**Bench rotational viscometer on a stand**

**Who and why**
- Small quality labs in paint, food, oil and cosmetics check each batch against methods written for a spindle turned in a beaker.
- They need a digital instrument they can afford for every bench.

**Volume, cost, supply**
- 1,500 a year, at a factory cost of about €300.
- We assemble, calibrate and do light machining. Suppliers cover printing, casting, forging, moulding, sheet metal, turning, milling, grinding, gears, springs, finishing and electronics.

**Measuring**
- Speeds 6, 12, 30 and 60 rpm.
- Full-scale torque 0.0673 mN m, the customary low-viscosity class.
- Within 3% of full scale after calibration in standard oil.
- Too thick a liquid must do no harm. Neither must carrying the instrument between rooms.

**Must fit**
- Spindle of ISO 2555 type: disc 18.7 × 6.9 mm, immersion mark 50 mm above the tip.
- Spindle thread No. 3-56 UNF, left-hand, male on the instrument.
- Low-form beakers standing on the bench: 400 ml (80 × 110 mm) and 600 ml (90 × 125 mm).
- 12 V, 2 A adapter with 5.5 × 2.1 mm plug; 9-pin serial port; 3.5 mm temperature probe plug.

**On the bench**
- Footprint within 300 × 300 mm; under a shelf at 650 mm with the head fully raised.
- At most 6 kg, so one person can carry it.
- The head moves at least 200 mm up and down and stays where it is left.
- A finger pressing a key with 5 N lifts no foot, at any head height.
- Can be levelled on a bench 1° out of true.

**Cleaning**
- Everything that touches the sample comes off without tools.
- It is washed in water or ethanol and may be autoclaved.

**Design reasoning**

**A torque smaller than most friction**

Full scale is 0.0673 N mm, and 3% of that is 0.002 N mm. Any friction between the liquid and the measuring element has to stay below this, so I start there.

One way is to float the whole motor on a bearing and measure its reaction. A suitable motor weighs 2.3 N. On a bearing of 6 mm bore, 2.3 × 0.0015 × 3 mm gives 0.010 N mm, which is 15% of full scale before the cables add anything. A bought torque transducer for this range would take too much of €300. I choose a hairspring between a driven rotor and a free needle shaft that carries the spindle. Drag winds the spring until the torques balance, and then both sides turn together.

The needle shaft and spindle weigh about 0.3 N. If a collar rested on the end of a hollow rotor with a 3 mm bore, friction could hold 0.15 × 0.3 × 1.5 = 0.068 N mm, all of full scale. So the shaft stands on a hardened point of 0.25 mm radius in a sapphire cup of 0.5 mm radius. The contact is about 0.009 mm in radius, and 0.15 × 0.3 × 0.009 = 0.0004 N mm, or 0.6%.

The jewel then sits on the axis, exactly where the torque must pass down. Two C-shaped cranks solve this. One hangs from the rotor and holds the jewel. The other reaches round it, from the needle shaft to the spindle coupling. They meet after 1 mm of lift; the point is then still over its cup and drops back in.

The spring is beryllium copper strip, 0.1 × 1.3 mm, with about 260 mm active. Its rate is 130,000 × 1.3 × 0.1³ / (12 × 260) = 0.054 N mm per radian, so 0.066 N mm at 70°. Calibration stores the exact span. A flag on the needle shaft meets one pin of the drive disc at 80° and another 5° below zero. At 80° the spring carries only 35 MPa.

**Reading a shaft that nothing may touch**

An encoder between rotor and needle shaft would need slip rings to bring its signal out. I use two light forks. A slot in the 55 mm drive disc starts a counter, the flag stops it, and the controller subtracts the zero count. The price is one reading a turn, so one every 10 s at 6 rpm.

A 0.9° stepper drives directly, so there is no gearbox to buy. Its link pushes one disc pin in a slot, so a small misalignment of the motor does not load the rotor bearings. A ring jewel in the motor hub guides the needle's top, however, so the motor must stand true to the rotor. Four turned pillars with spigots in reamed holes join two 6 mm aluminium plates. I estimate 0.09 mm between the axes, to be tested.

**Hanging the head over a beaker**

The sample stands on the bench, so the base is a V open to the front, with the column behind the beaker. The lifted parts weigh about 14 N, and I allow 16 N. A column clamp alone would let them drop on the glass when it is loosened. A lifting screw of 1.5 mm pitch would need 167 turns for 250 mm. A rack and an 18-tooth pinion of module 0.6 give 33.9 mm a turn, so 7.4 turns.

The weight pulls the pinion round with 16 × 5.4 = 86 N mm. Two nylon washers pressed with 146 N hold 2 × 146 × 0.2 × 3.9 = 228 N mm. Three disc springs in series supply the force, each pressed 0.3 mm. With one spring, 0.3 mm of wear would release everything; with three, over 80% of the force remains. The heads of the two rack screws end the travel.

The head hangs on a 12 mm arm in a slit eye of the carriage. The clamp screw sits 41 mm from the jaw's hinge and the arm 12.5 mm, so the pull is multiplied by 3.3. At 1.2 N m on the knob the screw pulls about 920 N, and the eye holds 2 × 0.15 × 3,000 × 6 = 5.4 N m of roll.

The base decides whether keys can be pressed. The highest key is 485 mm above the bench with the head up. With an iron base of about 1.5 kg (123 cm² × 1.7 cm × 7.2 g) the pieces total about 3.4 kg, centred 48 mm inside the nearer tipping edge. A foot lifts at 33.4 × 48 / (485 × 0.57) = 5.8 N. The same base in aluminium would lift at about 4.4 N, so it is iron.

A power switch on the back of the head would need about 4 N, roughly what lifts the rear foot at full height, and nobody would remember to lower the head first during a change of beaker. So the lower left key turns the instrument on and off. It needs about 3 N, where the stand takes at least 5.6 N. To turn off, the controller cuts the motor's current and darkens the display. The boards stay live until the adapter is pulled from the wall, and a wire link closes the switch plug on the main board.

**Fifteen hundred a year at €300**

The base is sand cast, since a pattern costs little; it asks for draft and round edges. The two ABS shells are moulded with 2.5 mm walls. If their tools cost €24,000 and serve four years, that is €4 a set, and the shells bring the keypad recess, bosses and screw wells with them. Folded metal would need those as extra pieces. Knobs and foot pads are moulded too.

Plates, disc, link and flag are laser cut, and the fitting holes of all but the flag are milled, drilled or reamed afterwards. Shafts, pillars and hub are turned; the hollow shaft and the needle shaft are then ground. The carriage and cranks are milled from aluminium. The column and arm are ground 303 stainless. Spindle and guard strip, which touch the sample, are 316. One unbroken PETG film covers display and keys, taped down all round.

I buy the motor, 686 ball bearings, jewels, light forks, display, bubble level, disc springs and fasteners.

**Building from the pivot outwards**

The bearing housing is bonded into the base plate, and the hollow shaft with its bearings goes in. The jewel crank follows, the spindle crank is hooked round it, and the needle shaft is passed down from above. Then come drive disc, collet, flag and hairspring, whose tail slides on its stud to set the zero. Pillars guide the motor plate down before the needle enters its jewel. Boards, harnesses and shells follow. The pivot cup is screwed on after them from below, so the pivot can be reached with the head shut. The head then goes on the finished stand and is calibrated.

**Against the brief**

- Speeds: met, by direct drive. At 400 steps a turn, 6 to 60 rpm is 40 to 400 steps/s, and the load is 0.07 N mm of the motor's 70.
- Full-scale torque: 0.066 mN m by calculation, trimmed by the stored span; to be tested.
- 3% accuracy: to be tested.
- Thick liquid: met for the spring, by the stop at 80°. A spindle jammed solid against the motor is to be tested. The pin then pushes the flag with up to 70 / 17 = 4.1 N, and the needle's 1 mm journal must first be worked out for that.
- Carrying: a cap screwed into the pivot cup lifts the needle 0.7 mm off its jewel. To be tested, and the user must remember to fit it. That stays open: the buyer must be asked whether a loose cap will do, or a lifter must be built in.
- Spindle and thread: met, with a disc of 18.7 × 6.9 mm, the mark at 50 mm and a left-hand No. 3-56 UNF stud.
- Beakers: met. The right leg passes 42 mm from the spindle axis, enough for 80 mm. For 90 mm the arm is slid 10 mm forward, which gives 49 mm.
- Supply and ports: met; about 6 W, or 0.5 A of 2 A, and the back shell has openings for all three sockets.
- Footprint (300 × 300 mm): met, about 250 × 235 mm with the arm 10 mm forward, and about 272 mm deep with it as far forward as still fills the eye.
- Height (650 mm): met, 577 mm raised, 585 mm with the feet run out.
- Mass (6 kg): met. I specify 4.8 kg; the pieces come to about 3.4 kg.
- Travel (200 mm): met, 250 mm, and friction holds the head.
- Keys (5 N): met by calculation at 5.8 N, or about 5.6 N with the arm pushed right back; to be confirmed on the bench.
- Levelling: met. 1° needs at most 3.3 mm at a front foot. Each can screw in 6.5 mm, or out 3.3 mm with 4.7 mm of thread left.
- Cleaning: spindle and guard come off by hand, and 316 stands water and ethanol. The guard's collar is bare aluminium, so the autoclave is to be tested; if it corrodes, the collar must be 316 too.
- Cost: not costed. The hairspring, direct drive, moulded shells and cast base serve it, but suppliers' prices must be added up against €300 before release.

Two weak spots remain. Nothing seals the needle shaft, because a seal would add drag, so vapour can enter; a shield that turns with the coupling, touching nothing, has still to be drawn. A dry, rough clamp thread may cut the arm's grip to about 2 N m, so its drawing must call for grease.

design.py (build123d, millimetres) builds the pieces and their assembly, and ends with product, the parts list, where each made piece names the folder of its shop programs. Its other words: bodies: what moves as one, the first standing still; joins: how the copies of a body hold; joints: a tree, each at 0 in the pose drawn; after: joints that move first; holds_by: the pair that keeps a setting, or hand, or load; lifted: off the floor for this move; stops: copies that meet at the end of a range; couples: gears, screws, belts and cables; springs: their two ends; order: each copy with the way it comes from, and how far; show: about six seconds of the product at work; comes_out: pulls right out; beside: lies by the product; yearly: how many are made in a year; spec: the ratings, loads, sizes and flows of such a product; turn: leaves its place by turning; harnesses: wires and cables with their ends, holds and runs, cut to length. Part 1 of 2:

FILE: design.py
"""Digital rotational viscometer on a rod stand. The spindle turns on the Z axis."""
from functools import cache
from math import acos, asin, cos, degrees, pi, radians, sin, tan

from build123d import *


UP, DOWN, LEFT, RIGHT, FORE, AFT = (0, 0, 1), (0, 0, -1), (-1, 0, 0), (1, 0, 0), (0, -1, 0), (0, 1, 0)
LOW = (Align.CENTER, Align.CENTER, Align.MIN)
PITCH = {2: 0.4, 2.5: 0.45, 3: 0.5, 4: 0.7, 5: 0.8, 6: 1, 10: 1.5, 14: 1}
CLEAR = {2: 2.4, 2.5: 2.9, 3: 3.4, 4: 4.5, 6: 6.6}
KNURLED, SLIP, CLAMPED, RUN, LOOSE = 0.05, 0.02, 0.03, 0.05, 0.2  # fits, on the shaft's diameter; knurls are drawn plain

# Base, about the column's axis
COLUMN_AT = (-14, 75)
TOES, TOE_R, TOE_Z = [(-108, -102), (108, -102)], 10, 13
HEEL, HEEL_R, HEEL_Z = (0, 53), 14, 3  # third foot
CROTCH_Y, CROTCH_R, BASE_BOTTOM, BASE_TOP = 5, 40, 19, 36
SOCKET_DEPTH, STUD_HOLE, TOE_TAP = 5, 10.2, 15
PAD_D, PAD_H, PAD_HUB_D, PAD_HUB_H, FOOT_BOLT_Z = 33, 3, 13, 6.5, 5  # both feet alike

# Column and rack, heights above the bench
COLUMN_D, COLUMN_TOP, STUD_D, STUD_END, STUD_THREAD, NUT_H = 14, 420, 10, 7, 16, 8.4
RING_Z, RING_W, RING_D = 108, 2, 12
MODULE, TEETH, BACKLASH = 0.6, 18, 0.06  # rack and pinion
RACK_W, RACK_H, RACK_FOOT, SLOT_FLOOR, RACK_TAP = 6, 5, 129, 3.5, 6.5
LIFT_DOWN, LIFT_UP = 102, 148
RACK_PITCH_Y = SLOT_FLOOR + RACK_H - MODULE
PINION_R = MODULE * TEETH / 2

# Carriage, about the column's axis and from its own underside
CARRIAGE_Z, CARRIAGE_H, CARRIAGE_X, CARRIAGE_Y, CARRIAGE_EDGE = 239, 48, (-11, 28), (-11, 22), 1.5
PINION_Y, PINION_Z, PINION_W, PINION_ROOM, JOURNAL_D = RACK_PITCH_Y + PINION_R, 17, 8, 13, 6
TOOTH_W, BRAKE_D = 7, 9  # the friction washers run on smooth collars beside the teeth
KEYWAY_W, KEYWAY_Y, STOP_Y, STOP_D, STOP_Z = 6.1, 8.8, 9, 8, 26
WASHER_T, SPRINGS, SPRING_H = 1.6, 3, 0.5  # disc springs in series, each pressed 0.3 to 146 N
GLAND_THREAD, GLAND_TAP, GLAND_RELIEF, GLAND_D, GLAND_L, GLAND_AF = 14, 7, (12.6, 1.5), 16, 6.2, 14
GLAND_GAP, LOCK_X, LOCK_L, LOCK_TIP = 0.8, -7.6, 10, 1  # the gland sets the friction that holds the head, and a nylon-tipped screw locks it
SLIT_W, CLAMP_Y, CLAMP_Z, CLAMP_L, CLAMP_TAP, CLAMP_NECK = 1.5, 15, 5.5, 23, 25, 11
HINGE_T = 3  # the slit runs on past the arm's eye, and the jaw bends on what is left
KNOB_D, KNOB_H, KNOB_GAP, LOBES, LOBE_R, KNOB_BORE, KNURL_D, KNURL_L = 46, 18, 8, 5, 9, 5.5, 5.6, 12
ARM_X = -COLUMN_AT[0]
WASHER_X = PINION_W / 2 + WASHER_T
SPRING_X, GLAND_X = WASHER_X + WASHER_T + SPRINGS * SPRING_H, CARRIAGE_X[0] - GLAND_GAP
RACK_SCREWS = [CARRIAGE_Z - LIFT_DOWN - 2.75, CARRIAGE_Z + STOP_Z + LIFT_UP + 2.75]  # their heads end the travel
RACK_GAPS = [CARRIAGE_Z + PINION_Z + k * pi * MODULE for k in range(-57, 82)]

# Housing. From here on, heights are above the head's underside
HEAD_Z, WALL, BACK_Y, FRONT_DRAFT, BACK_DRAFT = 259, 2.5, 58, 1, 1.5
OUTLINE = [(51, 0), (55, 87), (54, 142), (46.5, 163.5), (0, 170)]  # half width and height at the seam
SEAM_Y, SEAM_LEAN, SEAM_GAP, LIP = -49, 11, 0.4, 2.5
FACE_R, FACES = 130, [(-82.5, 11, -6), (-82.5, 11, 13), (-49.5, 154, 36)]  # chin, face and brow: y, z, lean
RECESS_W, RECESS_TOP, LEDGE_Z, LEDGE_STEP = 59, 138, 22, 2
PANEL_Y, PANEL_Z, PANEL_LEAN = -61.7, 40, 10
WELLS, WELL_Y, WELL_D = [(-34, 147), (34, 147)], -28, 8
CHIN_SCREWS = [(-30, -57), (30, -57)]
LEVEL_Y, LEVEL_D, LEVEL_H, LEVEL_HOLE, LEVEL_FLANGE, LEVEL_RIM, LEVEL_VENT = -72, 9, 6, 10.5, 12.5, 0.6, 6
LEVEL_SEAT, LEVEL_FLOOR = LEVEL_D + 0.1, LEVEL_RIM + 1 - LEVEL_H
LEVEL_SPOT, LEVEL_Z = 13, LEDGE_Z - 0.2  # the ledge has draft, so the ring's seat is spot-faced square to the spindle

# Keypad and panel board, across and up the panel
FILM_W, FILM_H, FILM_R, FILM_EDGE, FILM_T, TAPE_T = 58.5, 98, 0.5, 0.5, 0.28, 0.1
KEY_W, KEY_R, KEY_H, KEY_HOLE, KEY_TOP, KEY_TRAVEL = 11.5, 1.8, 0.5, 6, 9, 0.25
KEYS = [(-16.3, 12.5), (0, 7.5), (16.3, 12.5), (0, 23), (-16.3, 33.5), (0, 38.5), (16.3, 33.5)]
SCREEN_V, SCREEN, GLASS, LAMP, LAMP_HOLE = 69, (52.5, 38), (55, 40), (-24.5, 20), 3.2
PANEL_BOARD_W, PANEL_BOARD_V, PANEL_DEPTH, BOARD_T = 62, (-1, 100), 8.5, 1.6
PANEL_BOSSES, PANEL_PILOT = [(u, v) for u in (-24, 24) for v in (4, 41, 96)], (1.7, 6.5)

# Chassis
PLATE_T, PLATE_Z, PLATE_W, PLATE_Y = 6, 3, 74, (-64, 51.5)
PLATE_TAPER, PLATE_GAP = 0.6, 0.3  # the plate follows the draft of the back shell's opening, and closes it
PILLARS, PILLAR_L, PILLAR_D, PILLAR_TAP, PILLAR_WASHER = [(x, y) for x in (-28, 28) for y in (-24, 24)], 60, 8, 13, 0.5
SPIGOT_D, SPIGOT_L = 5, 5.5  # in reamed holes: they centre the motor on the rotor, and guide its plate down before the needle enters the hub
POSTS, POST_L = [(x, y) for x in (-28, 28) for y in (-14, 35)], 40
DECK_W, DECK_Y, BACK_SCREWS, SENSOR_SCREWS, EDGE_TAP = 67, (-30, BACK_Y - WALL), (-26, 26), (-7, 7), 8
MOTOR_W, MOTOR_L, MOTOR_PILOT, MOTOR_SHAFT, MOTOR_SHAFT_L = 42, 34, 22, 5, 20
MOTOR_HOLES = [(x, y) for x in (-15.5, 15.5) for y in (-15.5, 15.5)]  # NEMA 17
ARM_D, ARM_Y, ARM_L, ARM_FLAT, ARM_FLAT_L, ARM_SCREWS = 12, 24, 120, 1, 30, (32, 46)
PLATE_TOP = PLATE_Z + PLATE_T
ARM_Z, DECK_Z = PLATE_TOP + ARM_D / 2 - ARM_FLAT, PLATE_TOP + PILLAR_L
ARM_EYE_Z = HEAD_Z + ARM_Z - CARRIAGE_Z
DECK_TOP, DECK_MID = DECK_Z + PLATE_T, DECK_Z + PLATE_T / 2
MAIN_BOARD_W, MAIN_BOARD_Y, MAIN_BOARD_Z = 78, (-22, 55), DECK_TOP + POST_L
SENSOR_BOARD_W, SENSOR_BOARD_Z, SENSOR_HOLES, FORK_H = 24, (21, 88), [(y, DECK_MID) for y in SENSOR_SCREWS], 10.8
SOCKETS = {"supply": (-30, 11, 12.5, 5.8), "probe": (0, 7, 7, 3), "serial": (23, 34, 17, 6.3)}  # x, opening, height over the board
SERIAL_LUGS = [(SOCKETS["serial"][0] + x, MAIN_BOARD_Y[1] - 5) for x in (-12.5, 12.5)]
MAIN_PLUGS, PANEL_PLUG = {"switch": (-15, 30), "motor": (-32, 4), "sensors": (33, 2), "panel": (8, 2)}, (-8, 90)  # a wire link closes the switch plug: a key turns the instrument on and off
PANEL_NETS, SENSOR_NETS = ["+5V", "GND", "STEP", "ENABLE", "TX", "RX", "ZERO", "FLAG", "TEMP", "GND"], ["+5V", "GND", "ZERO", "FLAG"]

# Movement
BEARING_D, BEARING_BORE, BEARING_W, BEARING_ZS = 13, 6, 5, (4, 19)
BEARING_SEAT, BEARING_JOURNAL = BEARING_D + SLIP, BEARING_BORE + 0.004  # G7 and k5: only the inner rings are pressed, the outer ones slide in
HOUSING_D, HOUSING_SEAT, HOUSING_LIP = 21, 18, 11
QUILL_BORE, QUILL_END, QUILL_NECK, FLANGE_D, FLANGE_T, DISC_SCREWS = 3, 5, 8, 17, 3, [(0, -6), (0, 6)]
DISC_Z, DISC_D, DISC_T, DISC_SLOT = 29, 55, 2, (3, 6)
PIN_D, PIN_R, PIN_L, PEG_D = 3, 17, 21, 2
STUD_W, STUD_L, STUD_PEG, STUD_FLAT, STUD_STEP, STUD_Y, STUD_WASHER = 5, 9, 3, 0.5, 3, 4, 0.3
FLAG_Z, FLAG_W, FLAG_T, COLLET_D, COLLET_H, COLLET_NECK, COLLET_SCREW = 44, 3, 1.5, 7, 10, 4, 6.5  # the flag balances the spindle crank
HAIR_T, HAIR_W, HAIR_PITCH, HAIR_HALF_TURNS, HAIR_Z = 0.1, 1.3, 1.7, 9, 35  # 0.067 mN m at full scale; the span is calibrated in standard oil and stored
HAIR_R, HAIR_LAST, HAIR_TAIL, TONGUE_X, TONGUE_BEND, TONGUE_SLOT = 4.2, 13.2, 9, -1, 2, 0.4
FULL_SCALE, TWIST, PIVOT_LIFT = 70, (-5, 80), 1
HUB_Z, HUB_D, HUB_H, HUB_NECK, HUB_FLOOR, HUB_SCREW, LINK_W = 48, 12, 18, 7, 6, 12, 7
HUB_MOUTH, HUB_THROAT, HUB_LIP = 3, 1.2, 1.2  # a funnel leads the needle into the ring jewel, which lies on the lip
JEWEL_D, JEWEL_SEAT, JEWEL_Z, JEWEL_H, JEWEL_CUP, JEWEL_FLOOR = 3, 2.97, -10, 2.5, 0.9, 1
NEEDLE_D, NEEDLE_TIP, NEEDLE_SHOULDER, NEEDLE_TOP, NEEDLE_JOURNAL = 2, JEWEL_Z - JEWEL_CUP, 45, 52, 1
NEEDLE_FLAT, NEEDLE_FLAT_L = 0.8, 2  # notches that key and locate the spindle crank and the collet by their set screws
POINT, CUP_POINT = (0.25, 20), (0.5, 45)  # radius and half angle of the needle's point and of the jewel's cup
CRANK_W, CRANK_WEB, CRANK_NOSE = 8, (7, 11), 4.5
JEWEL_CRANK = (JEWEL_Z - JEWEL_H - JEWEL_FLOOR, JEWEL_Z, -2.5, 2.5)  # faces of the two arms, from below
SPINDLE_CRANK = (-20, -15.5, -7.5, JEWEL_CRANK[2] - PIVOT_LIFT)
HOUSING_TOP, DISC_TOP = BEARING_ZS[1] + BEARING_W, DISC_Z + DISC_T
NEEDLE_SCREWS = [(FORE, sum(SPINDLE_CRANK[2:]) / 2), (RIGHT, FLAG_Z - COLLET_H + COLLET_SCREW)]
HAIR_RADII = [HAIR_R + k * HAIR_PITCH / 2 for k in range(HAIR_HALF_TURNS)] + [HAIR_LAST]
TONGUE_SLOT_Y, TONGUE_SLOT_Z = (TONGUE_SLOT - HAIR_T) / 2 - TONGUE_BEND, HAIR_Z + HAIR_W - FLAG_Z + COLLET_H
HAIR_END = 2 * HAIR_LAST - HAIR_RADII[-2]
STUD_X, STUD_SCREW = HAIR_END - HAIR_T / 2 - STUD_FLAT, HAIR_Z + HAIR_W + 1.1 - DISC_TOP
FLAG_REACH = degrees(asin((FLAG_W + PIN_D) / 2 / PIN_R))
PIN_ANGLES = (180 - TWIST[0] + FLAG_REACH, 180 - TWIST[1] - FLAG_REACH)  # the flag stops on the pins
PINS = [(PIN_R * cos(radians(a)), PIN_R * sin(radians(a))) for a in PIN_ANGLES]
FORK_ZS = (DISC_Z + DISC_T / 2, FLAG_Z + (FLAG_T + PIVOT_LIFT) / 2)

# Cup, guard and spindle
CUP_D, CUP_BORE, CUP_Z, CUP_FLOOR, CUP_BOSS_D, CUP_BOSS_H, CUP_HOLE = 39, 26, -31, 5, 12, 4, 6.5
CUP_FLAT = 19.1  # the thumb screw's seat, which also keeps the guard from turning
CUP_SCREW_R, CUP_SINK = 15.5, (6, 4)  # screwed on from below, so that the pivot is reached with the head shut
CUP_SCREWS = [(CUP_SCREW_R * cos(radians(a)), CUP_SCREW_R * sin(radians(a))) for a in (30, 150, 270)]
CAP_THREAD, CAP_PITCH, CAP_TAP, CAP_SPIGOT, CAP_RELIEF = 10, 1, 5, 4.5, (8.6, 1.5)  # M10 x 1 in the cup's boss
CAP_D, CAP_L, CAP_NOSE, CAP_BORE, CAP_POCKET, CAP_LIFT = 12, 20, (8, 5), 5.5, 3, 0.7
CAP_AT = (50, 125)  # in use it lies on the bench behind the stand
COLLAR_D, COLLAR_AF, COLLAR_Z, COLLAR_CUT = 50, 48, -32, -8
THUMB_Z, THUMB_L, THUMB_D, THUMB_HEAD = -12, 9, 12, (13, 17)
GUARD_W, GUARD_T, GUARD_R, GUARD_TOP, GUARD_KNEE, GUARD_JOG, GUARD_ANGLE, GUARD_END = 7, 1.5, 3, -1, -48, 10, 30, -154
GUARD_SCREWS = (-5, -27)
COUPLING_D, COUPLING_Z, COUPLING_STUD = 5, -49, 4
THREAD_D, THREAD_PITCH, THREAD_RELIEF = 2.5, 25.4 / 56, (1.9, 0.8)  # No. 3-56 UNF, left hand
NUT_D, NUT_L, NUT_TAP, STEM_D, STEM_TIP, STEM_L = 5.5, 9, 5, 2, -142, 87.5
BOB_D, BOB_H, BOB_ABOVE_TIP, MARK_ABOVE_TIP = 18.7, 6.9, 16, 50
BOSS_Z = CUP_Z - CUP_BOSS_H
CAP_LEDGE = COUPLING_Z + CAP_LIFT - BOSS_Z


def slope(angle):
    return tan(radians(angle))


def leaning(y, z, angle):
    """A plane that faces the user and leans back."""
    return Plane((0, y, z), RIGHT, (0, -cos(radians(angle)), sin(radians(angle))))


def turned(*outline):
    """Revolves an outline of (diameter, z) points into the part being built."""
    revolve(Face(Wire.make_polygon([(d / 2, 0, z) for d, z in outline])), Axis.Z)


def bore(at, way, d, depth, point=False):
    add(Solid.make_cylinder(d / 2, depth, Plane(at, z_dir=way)), mode=Mode.SUBTRACT)
    if point:
        add(Solid.make_cone(d / 2, 0, 0.3 * d, Plane(Vector(at) + Vector(way) * depth, z_dir=way)), mode=Mode.SUBTRACT)


def tapped(at, way, d, depth):
    """A blind thread, drilled three pitches deeper."""
    bore(at, way, d, depth)
    bore(at, way, d - PITCH[d], depth + 3 * PITCH[d], point=True)


def holes(places, d):
    with Locations(*places):
        Hole(d / 2)


PANEL = leaning(PANEL_Y, PANEL_Z, PANEL_LEAN)


# The stand
def make_base(machined=True):
    with BuildPart() as base:
        with BuildSketch(Plane.XY.offset(BASE_BOTTOM)) as plan:
            toe, heel, crotch = Vector(TOES[1]), Vector(HEEL), Vector(0, CROTCH_Y)
            out = (toe - heel).normalized().rotate(Axis.Z, degrees(acos((HEEL_R - TOE_R) / (toe - heel).length)))
            inward = (crotch - toe).normalized().rotate(Axis.Z, degrees(acos(TOE_R / (crotch - toe).length)))
            Polygon(crotch, toe + inward * TOE_R, toe + out * TOE_R, heel + out * HEEL_R, heel, align=None)
            with Locations(toe):
                Circle(TOE_R)
            mirror(about=Plane.YZ)
            with Locations(heel):
                Circle(HEEL_R)
            fillet(plan.vertices().sort_by_distance(crotch)[0], CROTCH_R)
        extrude(amount=BASE_TOP - BASE_BOTTOM, taper=3)
        fillet(base.edges().group_by(Axis.Z)[-1], 3.5)
        for (x, y), z in ((TOES[0], TOE_Z), (TOES[1], TOE_Z), (HEEL, HEEL_Z)):
            with BuildPart(mode=Mode.PRIVATE) as boss:
                Cone(TOE_R - 1.5, TOE_R - 0.2, BASE_BOTTOM - z, align=LOW)
                fillet(boss.edges().sort_by(Axis.Z)[0], 1.5)
            add(Pos(x, y, z) * boss.part)
        fillet(base.edges().filter_by(lambda e: e.is_closed and e.center().Z > TOE_Z + 3).sort_by(Axis.Y)[-1], 2)
        if machined:
            holes([(0, 0)], STUD_HOLE)
            bore((0, 0, BASE_TOP), DOWN, COLUMN_D, SOCKET_DEPTH, point=True)
            for x, y in TOES:
                tapped((x, y, TOE_Z), UP, 5, TOE_TAP)
    return base.part


def make_foot_pad():
    with BuildPart() as pad:
        turned((0, 0), (PAD_D, 0), (PAD_D - 0.4, PAD_H - 0.6), (PAD_D - 1.6, PAD_H), (PAD_HUB_D + 2, PAD_H + 0.4), (PAD_HUB_D - 1, PAD_HUB_H), (0, PAD_HUB_H))
        add(Pos(0, 0, FOOT_BOLT_Z) * Rot(180, 0, 0) * make_hex_bolt(), mode=Mode.SUBTRACT)
    return pad.part


def make_column():
    d = COLUMN_D - RUN
    seat = lambda across: (across, BASE_TOP - SOCKET_DEPTH - 0.3 * (COLUMN_D - across))  # it sits in the drill's cone
    with BuildPart() as column:
        turned((0, STUD_END), (STUD_D - 2, STUD_END), (STUD_D, STUD_END + 1), seat(STUD_D), seat(d), (d, COLUMN_TOP - 0.5), (d - 1, COLUMN_TOP), (0, COLUMN_TOP))
        with Locations((0, 0, RING_Z)):
            Cylinder(COLUMN_D / 2, RING_W, mode=Mode.SUBTRACT)
            Cylinder(RING_D / 2, RING_W)
        with BuildSketch(Plane.XZ.offset(-SLOT_FLOOR)):
            SlotCenterPoint((0, COLUMN_TOP), (0, RACK_FOOT), RACK_W + RUN)
        extrude(amount=-COLUMN_D, mode=Mode.SUBTRACT)
        for z in RACK_SCREWS:
            tapped((0, SLOT_FLOOR, z), FORE, 3, RACK_TAP)
    return column.part


def make_rack():
    top, half = SLOT_FLOOR + RACK_H, (pi * MODULE / 2 + BACKLASH) / 2
    gap = [(RACK_PITCH_Y + rise, side * (half + rise * slope(20))) for side, rise in ((-1, MODULE), (-1, -1.25 * MODULE), (1, -1.25 * MODULE), (1, MODULE))]
    with BuildPart() as rack:
        with BuildSketch(Plane.YZ):
            Polygon((SLOT_FLOOR, RACK_FOOT), (top, RACK_FOOT), *[(y, z + dz) for z in RACK_GAPS for y, dz in gap], (top, COLUMN_TOP), (SLOT_FLOOR, COLUMN_TOP), align=None)
        extrude(amount=RACK_W / 2, both=True)
        for z in RACK_SCREWS:
            bore((0, SLOT_FLOOR, z), AFT, CLEAR[3], RACK_H)
    return rack.part


def make_carriage():
    (left, right), (front, back) = CARRIAGE_X, CARRIAGE_Y
    with BuildPart() as carriage:
        with Locations((left, front)):
            Box(right - left, back - front, CARRIAGE_H, align=Align.MIN)
        chamfer(carriage.edges().filter_by(Axis.Z), CARRIAGE_EDGE)
        holes([(0, 0)], COLUMN_D)
        with Locations((0, KEYWAY_Y / 2)):
            Box(KEYWAY_W, KEYWAY_Y, CARRIAGE_H, align=LOW, mode=Mode.SUBTRACT)
        bore((0, STOP_Y, STOP_Z), UP, STOP_D, CARRIAGE_H)
        pinion = (left, PINION_Y, PINION_Z)
        bore(pinion, RIGHT, GLAND_THREAD, GLAND_TAP)
        bore(pinion, RIGHT, PINION_ROOM, SPRING_X - left)
        bore((LOCK_X, PINION_Y, 0), UP, 3, PINION_Z)
        bore(pinion, RIGHT, JOURNAL_D, ARM_X - left, point=True)
        bore((ARM_X, front, ARM_EYE_Z), AFT, ARM_D, back - front)
        with Locations((ARM_X, 0)):
            Box(SLIT_W, 2 * back, CARRIAGE_H - HINGE_T, align=LOW, mode=Mode.SUBTRACT)
        tapped((right, CLAMP_Y, CLAMP_Z), LEFT, 6, CLAMP_TAP)
        bore((right, CLAMP_Y, CLAMP_Z), LEFT, CLEAR[6], right - ARM_X)
    return carriage.part


def make_pinion_shaft():
    d, tip, root, base = JOURNAL_D - 0.08, PINION_R + MODULE, PINION_R - 1.25 * MODULE, PINION_R * cos(radians(20))
    knob, end = KNOB_GAP - CARRIAGE_X[0], 1 - ARM_X
    involute = lambda r: tan(acos(base / r)) - acos(base / r)
    half = lambda r: (pi * MODULE / 2 - BACKLASH) / 2 / PINION_R + involute(PINION_R) - involute(max(r, base))
    flank = lambda r, side: (r * cos(half(r)), side * r * sin(half(r)))
    with BuildPart() as shaft:
        turned((0, end), (d - 1, end), (d, end + 0.5), (d, knob - 1), (KNURL_D, knob), (KNURL_D, knob + KNURL_L - 0.5), (KNURL_D - 1, knob + KNURL_L), (0, knob + KNURL_L))
        with BuildSketch() as tooth:
            with BuildLine():
                ThreePointArc(flank(base, 1), flank((base + tip) / 2, 1), flank(tip, 1))
                Polyline(flank(base, 1), flank(root - 0.2, 1), (root - 0.2, 0))
                mirror(about=Plane.XZ)
                RadiusArc(flank(tip, 1), flank(tip, -1), tip)
            make_face()
            with PolarLocations(0, TEETH):
                add(tooth.sketch_local)
            Circle(root)
        extrude(amount=TOOTH_W / 2, both=True)
        Cylinder(BRAKE_D / 2, PINION_W)
    return shaft.part


def make_gland():
    d, end, (core, relief) = GLAND_THREAD, GLAND_X + WASHER_X, GLAND_RELIEF
    with BuildPart() as gland:
        turned((0, end), (core, end), (d, end + 0.7), (d, -relief), (core, -relief), (core, 0), (GLAND_D, 0), (GLAND_D, GLAND_L - 0.5), (GLAND_D - 1, GLAND_L), (0, GLAND_L))
        holes([(0, 0)], JOURNAL_D)
        with GridLocations(GLAND_AF + GLAND_D, 0, 2, 1):
            Box(GLAND_D, GLAND_D, GLAND_L, align=LOW, mode=Mode.SUBTRACT)
    return gland.part


def make_clamp_screw():
    end = KNOB_GAP + KNURL_L
    with BuildPart() as screw:
        turned((0, -CLAMP_L), (4.6, -CLAMP_L), (6, 0.7 - CLAMP_L), (6, 0), (CLAMP_NECK, 0), (CLAMP_NECK, KNOB_GAP), (KNURL_D, KNOB_GAP), (KNURL_D, end - 0.5), (KNURL_D - 1, end), (0, end))
    return screw.part


def knob_body(inset):
    lobe, step = Vector(KNOB_D / 2 - LOBE_R, 0), 180 / LOBES
    hollow = Vector(lobe.X * cos(radians(step)) + (4 * LOBE_R**2 - (lobe.X * sin(radians(step))) ** 2) ** 0.5, 0).rotate(Axis.Z, step)
    touch = lobe + (hollow - lobe).normalized() * (LOBE_R - inset)
    back = Vector(touch.X, -touch.Y)
    with BuildPart() as body:
        with BuildSketch():
            with BuildLine():
                for k in range(LOBES):
                    a, b, c = [p.rotate(Axis.Z, 2 * k * step) for p in (back, touch, back.rotate(Axis.Z, 2 * step))]
                    RadiusArc(a, b, inset - LOBE_R)
                    RadiusArc(b, c, inset + LOBE_R)
            make_face()
        extrude(amount=KNOB_H - inset, taper=3)
        fillet(body.edges().group_by(Axis.Z)[-1], max(2.5 - inset, 0.8))
    return body.part


def make_knob(drilled=True):
    with BuildPart() as knob:
        add(knob_body(0))
        add(knob_body(WALL), mode=Mode.SUBTRACT)
        Cone(CLAMP_NECK / 2, CLAMP_NECK / 2 + 0.25, KNOB_H - 1, align=LOW)
        with BuildSketch(Plane.XY.offset(2)):
            with PolarLocations(10.5, LOBES):
                Rectangle(12, 1.2)
        extrude(amount=KNOB_H - 4, taper=-0.7)
        Cone(KNOB_BORE / 2 - 0.3, KNOB_BORE / 2 - 0.5, KNOB_H - WALL, align=LOW, mode=Mode.SUBTRACT)
        if drilled:
            bore((0, 0, 0), UP, KNOB_BORE, KNURL_L + 1, point=True)
    return knob.part


def make_arm():
    d = ARM_D - CLAMPED
    with BuildPart() as arm:
        turned((0, 0), (d - 1, 0), (d, 0.5), (d, ARM_L - 1), (d - 2, ARM_L), (0, ARM_L))
        with Locations((0, ARM_D - ARM_FLAT)):
            Box(ARM_D, ARM_D, ARM_FLAT_L, align=LOW, mode=Mode.SUBTRACT)
        for y in ARM_SCREWS:
            bore((0, ARM_D / 2, y - ARM_Y), FORE, 4, ARM_D)
    return arm.part


# The housing
@cache
def hull(inset, start, end, draft):
    """The housing's outline, drawn with draft between two distances behind the seam."""
    chin, waist, shoulder, eave, crown = [(x, z / cos(radians(SEAM_LEAN))) for x, z in OUTLINE]
    left = lambda p: (-p[0], p[1])
    with BuildPart() as body:
        for y in (start, end):
            with BuildSketch(leaning(SEAM_Y + y, 0, SEAM_LEAN)) as section:
                with BuildLine():
                    ThreePointArc(chin, waist, shoulder)
                    Line(shoulder, eave)
                    mirror(about=Plane.YZ)
                    ThreePointArc(eave, crown, left(eave))
                    Line(left(chin), chin)
                make_face()
                offset(amount=-inset - y * slope(draft), kind=Kind.INTERSECTION)
                fillet(section.vertices(), max(3 - inset, 1))
        loft(ruled=True)
    return body.part


def recess(grow):
    step_y, top_y = PANEL_Y - LEDGE_STEP, PANEL_Y + (150 - PANEL_Z) * slope(PANEL_LEAN)
    with BuildPart() as pocket:
        for y in (-35, -95):
            flare = (LEVEL_Y - y) * slope(1) + grow
            with BuildSketch(Plane.XZ.offset(-y)):
                with Locations((0, (RECESS_TOP + LEDGE_Z) / 2)):
                    RectangleRounded(RECESS_W + 2 * grow + 2 * (-44 - y) * slope(2), RECESS_TOP - LEDGE_Z + 2 * flare, 0.5 + grow)
        loft(ruled=True)
        with BuildSketch(Plane.YZ):
            Polygon((-100, 10), (step_y - 1, 10), (step_y, PANEL_Z), (PANEL_Y, PANEL_Z), (top_y, 150), (-100, 150), align=None)
            offset(amount=grow, kind=Kind.INTERSECTION)
        extrude(amount=RECESS_W, both=True, mode=Mode.INTERSECT)
    return pocket.part


def rim(faces, shared=1):
    """The edges round a patch of faces, or with shared=2 those within it."""
    edges = [e for f in faces for e in f.edges()]
    return list({e for e in edges if edges.count(e) == shared})


def front_body(inset, past=0):
    with BuildPart() as body:
        add(hull(inset, past, -45, -FRONT_DRAFT))
        for y, z, lean in FACES:
            with Locations(Pos(0, y, z) * Rot(-lean, 0, 0) * Pos(0, FACE_R, 0)):
                Cylinder(FACE_R - inset, 600, rotation=(0, 0, 90), mode=Mode.INTERSECT)
        if not inset:
            fillet(rim(body.faces().filter_by(GeomType.CYLINDER), 2), 3)
            fillet(rim([f for f in body.faces() if f.normal_at().Y < -0.5]), 2)
        add(recess(inset), mode=Mode.SUBTRACT)
        if not inset:
            face = body.faces().filter_by(GeomType.CYLINDER).sort_by(SortBy.AREA)[-1]
            fillet(face.inner_wires()[0].edges(), 1.2)
    return body.part


def back_body(inset, past=0):
    with BuildPart() as body:
        add(hull(inset, SEAM_GAP - past, 115, BACK_DRAFT))
        split(bisect_by=Plane.XZ.offset(inset - BACK_Y))
        fillet(body.faces().sort_by(Axis.Y)[-1].edges(), max(2.5 - inset, 0.5))
    return body.part


def well(x, z, grow):
    """The hollow that a screw is driven down, or with grow the tube round it."""
    r, depth = WELL_D / 2 + 0.8 * grow, BACK_Y - WELL_Y - WALL
    return Solid.make_cone(r, r + depth * slope(1), depth + 0.5 * grow, Plane((x, WELL_Y + WALL - grow, z), z_dir=AFT))


def plate_outline(grow=0):
    with BuildSketch() as outline:
        with Locations((0, sum(PLATE_Y) / 2)):
            Trapezoid(PLATE_W + 2 * grow, PLATE_Y[1] - PLATE_Y[0] + 2 * grow, 90 - PLATE_TAPER)
        fillet(outline.vertices(), 2 + grow)
    return outline.sketch


def make_front_shell(drilled=True):
    with BuildPart() as shell:
        add(front_body(0))
        add(hull(WALL / 2 + 0.25, -1, LIP, BACK_DRAFT))
        add(front_body(WALL, LIP + 1), mode=Mode.SUBTRACT)
        with BuildPart(mode=Mode.PRIVATE) as bosses:
            for x, z in WELLS:
                with Locations(Plane((x, WELL_Y, z), z_dir=FORE)):
                    Cone(3, 3.4, 24, align=LOW)
            for x, y in CHIN_SCREWS:
                with Locations((x, SEAM_Y - 16, PLATE_Z - 1)):
                    Box(8, 32, 1, align=LOW)
            add(front_body(1, 1), mode=Mode.INTERSECT)
        add(bosses.part)
        for x, z in WELLS:
            bore((x, WELL_Y, z), FORE, 2.3, 12.5)
        for u, v in PANEL_BOSSES:
            with Locations(PANEL * Pos(u, v, -PANEL_DEPTH)):
                Cone(2.3, 3.5, PANEL_DEPTH - WALL + 0.2, align=LOW)
        with BuildSketch(PANEL.offset(0.5)):
            with Locations((0, SCREEN_V - 0.25)):
                Rectangle(GLASS[0] + 0.5, GLASS[1] + 1.2)
            with Locations(*KEYS):
                Circle(KEY_HOLE / 2)
            with Locations(LAMP):
                Circle(2.4)
        extrude(amount=WALL + 1, dir=AFT, mode=Mode.SUBTRACT)
        if drilled:
            bore((0, LEVEL_Y, LEVEL_Z), UP, LEVEL_SPOT, 1)
            bore((0, LEVEL_Y, LEVEL_Z), DOWN, LEVEL_HOLE, WALL + 1)
            for x, y in CHIN_SCREWS:
                bore((x, y, PLATE_Z), DOWN, CLEAR[3], PLATE_Z)
            for u, v in PANEL_BOSSES:
                bore(PANEL.from_local_coords((u, v, -PANEL_DEPTH)), PANEL.z_dir, *PANEL_PILOT, point=True)
    return shell.part


def make_back_shell():
    with BuildPart() as shell:
        add(back_body(0))
        add(back_body(WALL, 1), mode=Mode.SUBTRACT)
        add(hull(WALL / 2, -1, LIP + 0.5, BACK_DRAFT), mode=Mode.SUBTRACT)
        for x, z in WELLS:
            add(well(x, z, WALL))
            add(well(x, z, 0), mode=Mode.SUBTRACT)
            bore((x, WELL_Y, z), AFT, 3.2, WALL)
        with BuildSketch():
            add(plate_outline(PLATE_GAP))
        extrude(amount=PLATE_TOP, mode=Mode.SUBTRACT)
        with BuildSketch(Plane.XZ.offset(-BACK_Y)):
            with Locations((0, ARM_Z)):
                Circle(ARM_D / 2 + 0.5)
            with Locations(*[(x, DECK_MID) for x in BACK_SCREWS]):
                Circle(CLEAR[3] / 2)
            for x, w, h, above in SOCKETS.values():
                with Locations((x, MAIN_BOARD_Z + BOARD_T + above)):
                    RectangleRounded(w, h, 1)
            with Locations((0, DECK_TOP + MOTOR_L / 2)), GridLocations(6, 0, 9, 1):
                SlotOverall(24, 2.5, rotation=90)
        extrude(amount=WALL, mode=Mode.SUBTRACT)
    return shell.part


def film_outline():
    with BuildSketch() as outline:
        with Locations((0, FILM_EDGE + FILM_H / 2)):
            RectangleRounded(FILM_W, FILM_H, FILM_R)
    return outline.sketch


def film(depth, lift):
    """A slab under the keypad's face, with the keys standing on it."""
    with BuildPart() as slab:
        with BuildSketch(Plane.XY.offset(lift)):
            add(film_outline())
        extrude(amount=-depth)
        with BuildSketch(Plane.XY.offset(lift)):
            with Locations(*KEYS):
                RectangleRounded(KEY_W, KEY_W, KEY_R)
        extrude(amount=KEY_H, taper=45)
    return slab.part


def make_keypad():
    """One unbroken film over display, lamp and keys."""
    with BuildPart() as keypad:
        add(film(FILM_T, FILM_T))
        add(film(FILM_T, 0), mode=Mode.SUBTRACT)
    return keypad.part


def make_keypad_tape():
    """Double-sided tape that seals the film to the shell and to the display's rim, and leaves window, lamp and keys free."""
    with BuildPart() as tape:
        with BuildSketch():
            add(film_outline())
            with Locations((0, SCREEN_V)):
                RectangleRounded(*SCREEN, 0.5, mode=Mode.SUBTRACT)
            with Locations(*KEYS):
                RectangleRounded(KEY_W, KEY_W, KEY_R, mode=Mode.SUBTRACT)
        extrude(amount=TAPE_T)
        holes([LAMP], LAMP_HOLE)
    return tape.part


def make_level_ring():
    d, floor = LEVEL_HOLE - LOOSE, LEVEL_FLOOR
    with BuildPart() as ring:
        turned((LEVEL_VENT, floor - 1), (d, floor - 1), (d, 0), (LEVEL_FLANGE, 0), (LEVEL_FLANGE, LEVEL_RIM), (LEVEL_SEAT, LEVEL_RIM), (LEVEL_SEAT, floor), (LEVEL_VENT, floor))
    return ring.part


# The chassis and the boards
def plate(width, span, thickness):
    with BuildSketch() as plan:
        with Locations((0, sum(span) / 2)):
            RectangleRounded(width, span[1] - span[0], 2)
    extrude(plan.sketch, thickness)


def make_base_plate():
    with BuildPart() as base_plate:
        extrude(plate_outline(), PLATE_T)
        holes([(0, 0)], HOUSING_SEAT)
        holes(PILLARS, SPIGOT_D)
        holes([(0, y) for y in ARM_SCREWS], CLEAR[4])
        holes(CHIN_SCREWS + CUP_SCREWS, 3)
    return base_plate.part


def make_pillar():
    d, low, high = SPIGOT_D - SLIP, -SPIGOT_L, PILLAR_L + SPIGOT_L
    with BuildPart() as pillar:
        turned((0, low), (d - 0.6, low), (d, low + 0.5), (d, 0), (PILLAR_D, 0), (PILLAR_D, PILLAR_L), (d, PILLAR_L), (d, high - 0.5), (d - 0.6, high), (0, high))
        tapped((0, 0, low), UP, 3, PILLAR_TAP)
        tapped((0, 0, high), DOWN, 3, PILLAR_TAP)
    return pillar.part


def make_motor_plate():
    with BuildPart() as deck:
        plate(DECK_W, DECK_Y, PLATE_T)
        holes([(0, 0)], MOTOR_PILOT)
        holes(PILLARS, SPIGOT_D)
        holes(MOTOR_HOLES, CLEAR[3])
        holes(POSTS, 3)
        for x in BACK_SCREWS:
            tapped((x, DECK_Y[1], PLATE_T / 2), FORE, 3, EDGE_TAP)
        for y in SENSOR_SCREWS:
            tapped((DECK_W / 2, y, PLATE_T / 2), LEFT, 3, EDGE_TAP)
    return deck.part


def make_main_board():
    with BuildPart() as board:
        plate(MAIN_BOARD_W, MAIN_BOARD_Y, BOARD_T)
        holes(POSTS + SERIAL_LUGS, 3.2)
    return board.part


def make_panel_board():
    with BuildPart() as board:
        plate(PANEL_BOARD_W, PANEL_BOARD_V, BOARD_T)
        holes(PANEL_BOSSES, 2.7)
    return board.part


def make_sensor_board():
    with BuildPart() as board:
        plate(SENSOR_BOARD_W, SENSOR_BOARD_Z, BOARD_T)
        holes(SENSOR_HOLES, 3.2)
    return board.part


# The movement
def make_bearing_housing():
    seat, floor = HOUSING_SEAT - SLIP, BEARING_ZS[0]
    with BuildPart() as housing:
        turned((HOUSING_LIP, PLATE_Z), (seat - 0.6, PLATE_Z), (seat, PLATE_Z + 0.6), (seat, PLATE_TOP), (HOUSING_D, PLATE_TOP), (HOUSING_D, HOUSING_TOP - 0.5),
               (HOUSING_D - 1, HOUSING_TOP), (BEARING_SEAT + 0.6, HOUSING_TOP), (BEARING_SEAT, HOUSING_TOP - 0.5), (BEARING_SEAT, floor), (HOUSING_LIP, floor))
    return housing.part


def make_bearing_spacer():
    """It stands between the inner rings."""
    return make_ring(BEARING_BORE + 0.1, QUILL_NECK, BEARING_ZS[1] - BEARING_ZS[0] - BEARING_W)


def make_hollow_shaft():
    end, shoulder, flange, seat = JEWEL_CRANK[2], JEWEL_CRANK[3], DISC_Z - FLANGE_T, BEARING_JOURNAL
    with BuildPart() as shaft:
        turned((0, end), (QUILL_END - 0.6, end), (QUILL_END - SLIP, end + 0.3), (QUILL_END - SLIP, shoulder), (seat - 0.6, shoulder), (seat, shoulder + 0.5),
               (seat, HOUSING_TOP), (QUILL_NECK, HOUSING_TOP), (QUILL_NECK, flange), (FLANGE_D, flange), (FLANGE_D, DISC_Z),
               (QUILL_NECK - 0.2, DISC_Z), (QUILL_NECK - 0.2, DISC_TOP), (0, DISC_TOP))
        holes([(0, 0)], QUILL_BORE)
        holes(DISC_SCREWS, 2)
    return shaft.part


def make_drive_disc():
    with BuildPart() as disc:
        with BuildSketch():
            Circle(DISC_D / 2)
            with Locations((0, -DISC_D / 2)):
                Rectangle(DISC_SLOT[0], 2 * DISC_SLOT[1], mode=Mode.SUBTRACT)
        extrude(amount=DISC_T)
        holes([(0, 0)], QUILL_NECK)
        holes(DISC_SCREWS, CLEAR[2])
        holes(PINS, PEG_D)
        holes([(STUD_X, STUD_Y)], STUD_PEG)
    return disc.part


def make_drive_pin():
    d = PEG_D + KNURLED
    with BuildPart() as pin:
        turned((0, -DISC_T), (d - 0.3, -DISC_T), (d, 0.3 - DISC_T), (d, 0), (PIN_D, 0), (PIN_D, PIN_L - 0.5), (PIN_D - 1, PIN_L), (0, PIN_L))
    return pin.part


def make_spring_stud():
    d = STUD_PEG + KNURLED
    with BuildPart() as stud:
        turned((0, -DISC_T), (d - 0.3, -DISC_T), (d, 0.3 - DISC_T), (d, 0), (STUD_W, 0), (STUD_W, STUD_L), (0, STUD_L))
        with Locations((STUD_FLAT + STUD_W / 2, 0, STUD_STEP)):
            Box(STUD_W, STUD_W, STUD_L, align=LOW, mode=Mode.SUBTRACT)
        bore((STUD_FLAT, 0, STUD_SCREW), LEFT, 2, STUD_W)
    return stud.part


def make_hairspring():
    """A spiral of half turns. Its tongue is soldered in the collet's slit; its tail is slid along the stud to set the zero, and clamped."""
    with BuildPart() as spring:
        with BuildLine():
            strip = Line((TONGUE_X, -TONGUE_BEND), (HAIR_R - TONGUE_BEND, -TONGUE_BEND))
            strip = JernArc(strip @ 1, strip % 1, TONGUE_BEND, 90)
            for r in HAIR_RADII:
                strip = JernArc(strip @ 1, strip % 1, r, 180)
            Line(strip @ 1, (HAIR_END, HAIR_TAIL))
        with BuildSketch(Plane.YZ.offset(TONGUE_X)):
            with Locations((-TONGUE_BEND, HAIR_W / 2)):
                Rectangle(HAIR_T, HAIR_W)
        sweep()
    return spring.part


def make_collet():
    neck, top = COLLET_NECK - 0.15, COLLET_H + FLAG_T + 0.5
    with BuildPart() as collet:
        turned((0, 0), (COLLET_D, 0), (COLLET_D, COLLET_H), (neck, COLLET_H), (neck, top), (0, top))
        holes([(0, 0)], NEEDLE_D)
        bore((0, 0, COLLET_SCREW), RIGHT, 2, COLLET_D)
        with Locations((0, TONGUE_SLOT_Y)):
            Box(COLLET_D, TONGUE_SLOT, TONGUE_SLOT_Z, align=LOW, mode=Mode.SUBTRACT)
    return collet.part


def make_flag():
    with BuildPart() as flag:
        with BuildSketch():
            Circle(COLLET_D / 2 + 0.5)
            Rectangle(DISC_D / 2, FLAG_W, align=(Align.MAX, Align.CENTER))
            Circle(COLLET_NECK / 2, mode=Mode.SUBTRACT)
        extrude(amount=FLAG_T)
    return flag.part


def make_motor_hub():
    neck = HUB_NECK - RUN
    with BuildPart() as hub:
        turned((0, HUB_MOUTH / 2), (HUB_MOUTH, 0), (neck - 0.6, 0), (neck, 0.3), (neck, DISC_T), (HUB_D, DISC_T), (HUB_D, HUB_H - 0.5), (HUB_D - 1, HUB_H), (0, HUB_H))
        holes([(0, 0)], HUB_THROAT)
        bore((0, 0, HUB_LIP), UP, JEWEL_D, HUB_H)
        bore((0, 0, HUB_H), DOWN, MOTOR_SHAFT, HUB_H - HUB_FLOOR, point=True)
        bore((0, 0, HUB_SCREW), RIGHT, 3, HUB_D)
    return hub.part


def make_link():
    with BuildPart() as link:
        with BuildSketch():
            Circle(HUB_D / 2)
            Rectangle(PIN_R + PIN_D, LINK_W + 0.4, align=(Align.MIN, Align.CENTER))
            Circle(HUB_NECK / 2, mode=Mode.SUBTRACT)
            with Locations((PIN_R + PIN_D, 0)):
                SlotCenterToCenter(2 * PIN_D + 1, PIN_D + 0.2, mode=Mode.SUBTRACT)
        extrude(amount=DISC_T)
    return link.part


def crank(faces):
    """A C that reaches round the axis on its +x side."""
    bottom, lower, upper, top = faces
    with BuildSketch(Plane.XZ) as side:
        with Locations((-CRANK_NOSE, bottom)):
            Rectangle(CRANK_NOSE + CRANK_WEB[1], top - bottom, align=Align.MIN)
        with Locations((CRANK_WEB[0], lower)):
            Rectangle(2 * CRANK_WEB[1], upper - lower, align=(Align.MAX, Align.MIN), mode=Mode.SUBTRACT)
    extrude(side.sketch, CRANK_W / 2, both=True)


def make_jewel_crank():
    with BuildPart() as part:
        crank(JEWEL_CRANK)
        bore((0, 0, sum(JEWEL_CRANK[2:]) / 2), LEFT, 2, CRANK_NOSE)
        bore((0, 0, JEWEL_CRANK[2]), UP, QUILL_END, CRANK_W)
        bore((0, 0, JEWEL_Z), DOWN, JEWEL_D, JEWEL_H)
    return part.part


def make_spindle_crank():
    with BuildPart() as part:
        crank(SPINDLE_CRANK)
        bore((0, 0, sum(SPINDLE_CRANK[2:]) / 2), FORE, 2, CRANK_W)
        bore((0, 0, SPINDLE_CRANK[2]), UP, NEEDLE_D, CRANK_W)
        bore((0, 0, SPINDLE_CRANK[1]), DOWN, JEWEL_D, CRANK_W)
    return part.part


def rounded_point(radius, angle, tip, top):
    """A cone that stands on its rounded point."""
    touch = (radius * cos(radians(angle)), tip + radius * (1 - sin(radians(angle))))
    with BuildPart() as cone:
        with BuildSketch(Plane.XZ):
            with BuildLine():
                RadiusArc((0, tip), touch, -radius)
                Polyline(touch, (touch[0] + (top - touch[1]) * slope(angle), top), (0, top), (0, tip))
            make_face()
        revolve(axis=Axis.Z)
    return cone.part


def make_needle_shaft():
    d, journal = NEEDLE_D - SLIP, NEEDLE_JOURNAL - 0.04
    with BuildPart() as needle:
        turned((0, NEEDLE_TIP), (d, NEEDLE_TIP), (d, NEEDLE_SHOULDER), (journal, NEEDLE_SHOULDER + 0.5), (journal, NEEDLE_TOP - 0.5), (0.6, NEEDLE_TOP), (0, NEEDLE_TOP))
        add(rounded_point(*POINT, NEEDLE_TIP, NEEDLE_TOP), mode=Mode.INTERSECT)
        for way, z in NEEDLE_SCREWS:
            with Locations(aimed(Vector(0, 0, z) + Vector(way) * NEEDLE_FLAT, way)):
                Box(NEEDLE_FLAT_L, NEEDLE_FLAT_L, NEEDLE_D, align=LOW, mode=Mode.SUBTRACT)
    return needle.part


def make_coupling():
    end, (shoulder, top), d = COUPLING_Z - COUPLING_STUD, SPINDLE_CRANK[:2], JEWEL_D + KNURLED
    core, relief = THREAD_RELIEF[0], COUPLING_Z - THREAD_RELIEF[1]
    with BuildPart() as coupling:
        turned((0, end), (core, end), (THREAD_D, end + 0.3), (THREAD_D, relief), (core, relief), (core, COUPLING_Z), (COUPLING_D - 0.6, COUPLING_Z),
               (COUPLING_D, COUPLING_Z + 0.3), (COUPLING_D, shoulder), (d, shoulder), (d, top - 0.4), (d - 0.4, top), (0, top))
    return coupling.part


# Cup, guard and spindle
def make_pivot_cup():
    d, floor = CUP_D - LOOSE, CUP_Z + CUP_FLOOR
    with BuildPart() as cup:
        turned((CUP_HOLE, BOSS_Z), (CUP_BOSS_D - 0.6, BOSS_Z), (CUP_BOSS_D, BOSS_Z + 0.3), (CUP_BOSS_D, CUP_Z), (d - 1, CUP_Z), (d, CUP_Z + 0.5), (d, PLATE_Z),
               (CUP_BORE, PLATE_Z), (CUP_BORE, floor), (CUP_HOLE, floor))
        split(bisect_by=Plane.XZ.offset(-CUP_FLAT))
        bore((0, 0, BOSS_Z), UP, CAP_THREAD, CAP_TAP)
        bore((0, 0, BOSS_Z), UP, CAP_THREAD - CAP_PITCH, CAP_TAP + 2 * CAP_PITCH)
        holes(CUP_SCREWS, CLEAR[3])
        for x, y in CUP_SCREWS:
            bore((x, y, CUP_Z), UP, *CUP_SINK)
    return cup.part

def make_transport_cap():
    """Screwed into the cup's boss in place of the spindle, its ledge lifts the coupling and holds the point off the jewel."""
    (core, relief), (nose, taper) = CAP_RELIEF, CAP_NOSE
    with BuildPart() as cap:
        turned((0, -CAP_L), (nose, -CAP_L), (CAP_D, taper - CAP_L), (CAP_D, 0), (core, 0), (core, relief), (CAP_THREAD, relief), (CAP_THREAD, CAP_SPIGOT - 0.7), (core, CAP_SPIGOT), (0, CAP_SPIGOT))
        bore((0, 0, CAP_LEDGE), UP, CAP_BORE, CAP_L)
        bore((0, 0, CAP_LEDGE), DOWN, CAP_POCKET, COUPLING_STUD + 0.3, point=True)
    return cap.part


def make_guard_collar():
    with BuildPart() as collar:
        with BuildSketch(Plane.XY.offset(COLLAR_Z)):
            Circle(COLLAR_D / 2)
            Circle(CUP_D / 2, mode=Mode.SUBTRACT)
            with Locations((0, COLLAR_CUT)):
                Rectangle(COLLAR_AF, COLLAR_D, align=(Align.CENTER, Align.MIN), mode=Mode.INTERSECT)
        extrude(amount=PLATE_Z - COLLAR_Z)
        bore((0, 0, THUMB_Z), AFT, 4, COLLAR_D)
        for z in GUARD_SCREWS:
            bore((-COLLAR_D / 2, 0, z), RIGHT, 2.5, COLLAR_D)
    return collar.part


def guard_path():
    x = (COLLAR_AF + GUARD_T) / 2
    leg = [(x, 0, GUARD_TOP), (x, 0, GUARD_KNEE), (x - GUARD_JOG, 0, GUARD_KNEE - GUARD_JOG / slope(GUARD_ANGLE)), (x - GUARD_JOG, 0, GUARD_END)]
    return leg + [(-x, y, z) for x, y, z in reversed(leg)]


def make_guard():
    with BuildPart() as guard:
        with BuildLine():
            FilletPolyline(*guard_path(), radius=GUARD_R)
        with BuildSketch(Plane(guard_path()[0])):
            Rectangle(GUARD_T, GUARD_W)
        sweep()
        for z in GUARD_SCREWS:
            bore((-COLLAR_D, 0, z), RIGHT, CLEAR[2.5], 2 * COLLAR_D)
    return guard.part


def make_thumb_screw():
    (neck, top), d = THUMB_HEAD, THUMB_D
    with BuildPart() as screw:
        turned((0, 0), (3, 0), (4, 0.5), (4, THUMB_L), (6, THUMB_L), (6, neck), (d - 1, neck), (d, neck + 0.5), (d, top - 0.5), (d - 1, top), (0, top))
    return screw.part


def make_spindle_nut():
    with BuildPart() as nut:
        turned((0, -NUT_L), (3.2, -NUT_L), (NUT_D, 3.5 - NUT_L), (NUT_D, -0.3), (NUT_D - 0.6, 0), (0, 0))
        holes([(0, 0)], STEM_D)
        bore((0, 0, 0), DOWN, THREAD_D, NUT_TAP)
    return nut.part


def make_spindle_stem():
    d = STEM_D - SLIP
    with BuildPart() as stem:
        turned((0, 0), (d - 0.4, 0), (d, 0.4), (d, STEM_L - 0.4), (d - 0.4, STEM_L), (0, STEM_L))
        with Locations((0, 0, MARK_ABOVE_TIP)):  # the immersion groove
            Cylinder(d, 1.5, mode=Mode.SUBTRACT)
            Cylinder(0.75, 1.5)
    return stem.part


def make_spindle_disc():
    with BuildPart() as disc:
        Cylinder(BOB_D / 2, BOB_H, align=LOW)
        chamfer(disc.edges().filter_by(GeomType.CIRCLE), 0.2)
        holes([(0, 0)], STEM_D)
    return disc.part


# Bought parts
def make_ring(bore_d, d, h):
    with BuildPart() as ring:
        turned((bore_d, 0), (d, 0), (d, h), (bore_d, h))
    return ring.part


def make_disc_spring():
    t, h = 0.35, SPRING_H / 2
    with BuildPart() as spring:
        turned((12.5, -h), (12.5, t - h), (7.2, h), (6.2, h), (6.2, h - t), (11.5, -h))
    return spring.part


def make_screw(d, length, head_d, head_h, socket=0):
    """A socket head screw, or without a socket size a pan head with a cross."""
    with BuildPart() as screw:
        Cylinder(head_d / 2, head_h, align=LOW)
        fillet(screw.edges().sort_by(Axis.Z)[-1], head_h * (0.1 if socket else 0.5))
        with Locations((0, 0, -length)):
            Cylinder(d / 2, length, align=LOW)
        with BuildSketch(Plane.XY.offset(head_h)):
            if socket:
                RegularPolygon(socket / 2, 6, major_radius=False)
            else:
                Rectangle(d, d / 5)
                Rectangle(d / 5, d)
        extrude(amount=-head_h / 2, mode=Mode.SUBTRACT)
    return screw.part


def make_set_screw(d, length):
    with BuildPart() as screw:
        turned((0, -length), (0.75 * d, -length), (d, 0.12 * d - length), (d, 0), (0, 0))
        with BuildSketch():
            RegularPolygon(d / 4, 6, major_radius=False)
        extrude(amount=-d / 2, mode=Mode.SUBTRACT)
    return screw.part


def make_lock_screw():
    with BuildPart() as screw:
        add(make_set_screw(3, LOCK_L - LOCK_TIP))
        with Locations((0, 0, -LOCK_L)):
            Cylinder(1, LOCK_TIP, align=LOW)
    return screw.part


def make_hexagon(flats, height, d, below=0, tapped_ends=()):
    """A nut, bolt or standoff: a hexagon with a stud below it, and threads (z, way, depth) in its ends."""
    with BuildPart() as part:
        with BuildSketch():
            RegularPolygon(flats / 2, 6, major_radius=False)
        extrude(amount=height)
        if below:
            turned((0, 0), (d, 0), (d, -below), (0, -below))
        for z, way, depth in tapped_ends:
            bore((0, 0, z), way, d, depth)
    return part.part


def make_hex_bolt():
    return make_hexagon(8, 3.5, 5, 16)


def make_rubber_foot():
    with BuildPart() as foot:
        turned((0, 0), (12, 0), (10, -HEEL_Z), (0, -HEEL_Z))
    return foot.part


def make_motor():
    with BuildPart() as motor:
        Box(MOTOR_W, MOTOR_W, MOTOR_L, align=LOW)
        chamfer(motor.edges().filter_by(Axis.Z), 4)
        Cylinder((MOTOR_PILOT - SLIP) / 2, 4)
        with Locations((-MOTOR_W / 2, 0, MOTOR_L - 8)):
            Box(10, 16, 7, align=LOW)
        bore((0, 0, -2), UP, MOTOR_SHAFT + 0.1, 22)
        for x, y in MOTOR_HOLES:
            bore((x, y, 0), UP, 3, 5)
    return motor.part


def make_motor_shaft():
    with BuildPart() as shaft:
        Cylinder(MOTOR_SHAFT / 2 - 0.005, 2 * MOTOR_SHAFT_L)
        with Locations((MOTOR_SHAFT - 0.5, 0, -MOTOR_SHAFT_L)):
            Box(MOTOR_SHAFT, MOTOR_SHAFT, 15, align=LOW, mode=Mode.SUBTRACT)
    return shaft.part


def make_cup_jewel():
    with BuildPart() as jewel:
        turned((0, -JEWEL_H), (JEWEL_SEAT, -JEWEL_H), (JEWEL_SEAT, 0), (0, 0))
        add(rounded_point(*CUP_POINT, -JEWEL_CUP, 0), mode=Mode.SUBTRACT)
    return jewel.part


def make_light_fork():
    with BuildPart() as fork:
        Box(6.2, 13.6, FORK_H, align=LOW)
        with Locations((0, 0, 3)):
            Box(7, 5, FORK_H, align=LOW, mode=Mode.SUBTRACT)
    return fork.part


def make_display():
    with BuildPart() as display:
        Box(60, 46, PANEL_DEPTH - WALL - 0.5, align=LOW)
        Box(*GLASS, PANEL_DEPTH, align=LOW)
    return display.part


def make_key_switch():
    with BuildPart() as switch:
        Box(6, 6, 3.5, align=LOW)
        bore((0, 0, 2), UP, 3.6, 2)
    return switch.part


def make_key_plunger():
    with BuildPart() as plunger:
        turned((0, 2 + KEY_TRAVEL), (3.5, 2 + KEY_TRAVEL), (3.5, 3.5), (3, KEY_TOP), (0, KEY_TOP))
    return plunger.part


def make_lamp():
    with BuildPart() as lamp:
        turned((0, 0), (4, 0), (4, 5), (3, 5), (3, PANEL_DEPTH - LOOSE), (0, PANEL_DEPTH - LOOSE))
        fillet(lamp.edges().filter_by(GeomType.CIRCLE).sort_by(Axis.Z)[-1], 1)
    return lamp.part


def make_level():
    with BuildPart() as level:
        Cylinder(LEVEL_D / 2, LEVEL_H, align=LOW)
        fillet(level.edges().sort_by(Axis.Z)[-1], 0.4)
        bore((0, 0, LEVEL_H), DOWN, 6.5, 0.8)
        add(Pos(0, 0, LEVEL_H - 1) * make_ring(3.6, 4, 0.2), mode=Mode.SUBTRACT)  # the ring that the bubble is read by
    return level.part


def aimed(at, way):
    """A place whose Z axis points that way."""
    return Plane(at, z_dir=way).location


if __name__ == "__main__":
    stand, head = Pos(*COLUMN_AT), Pos(0, 0, HEAD_Z)
    slider, panel = stand * Pos(0, 0, CARRIAGE_Z), head * PANEL.location
    pinion = slider * Pos(0, PINION_Y, PINION_Z) * Rot(0, -90, 0)
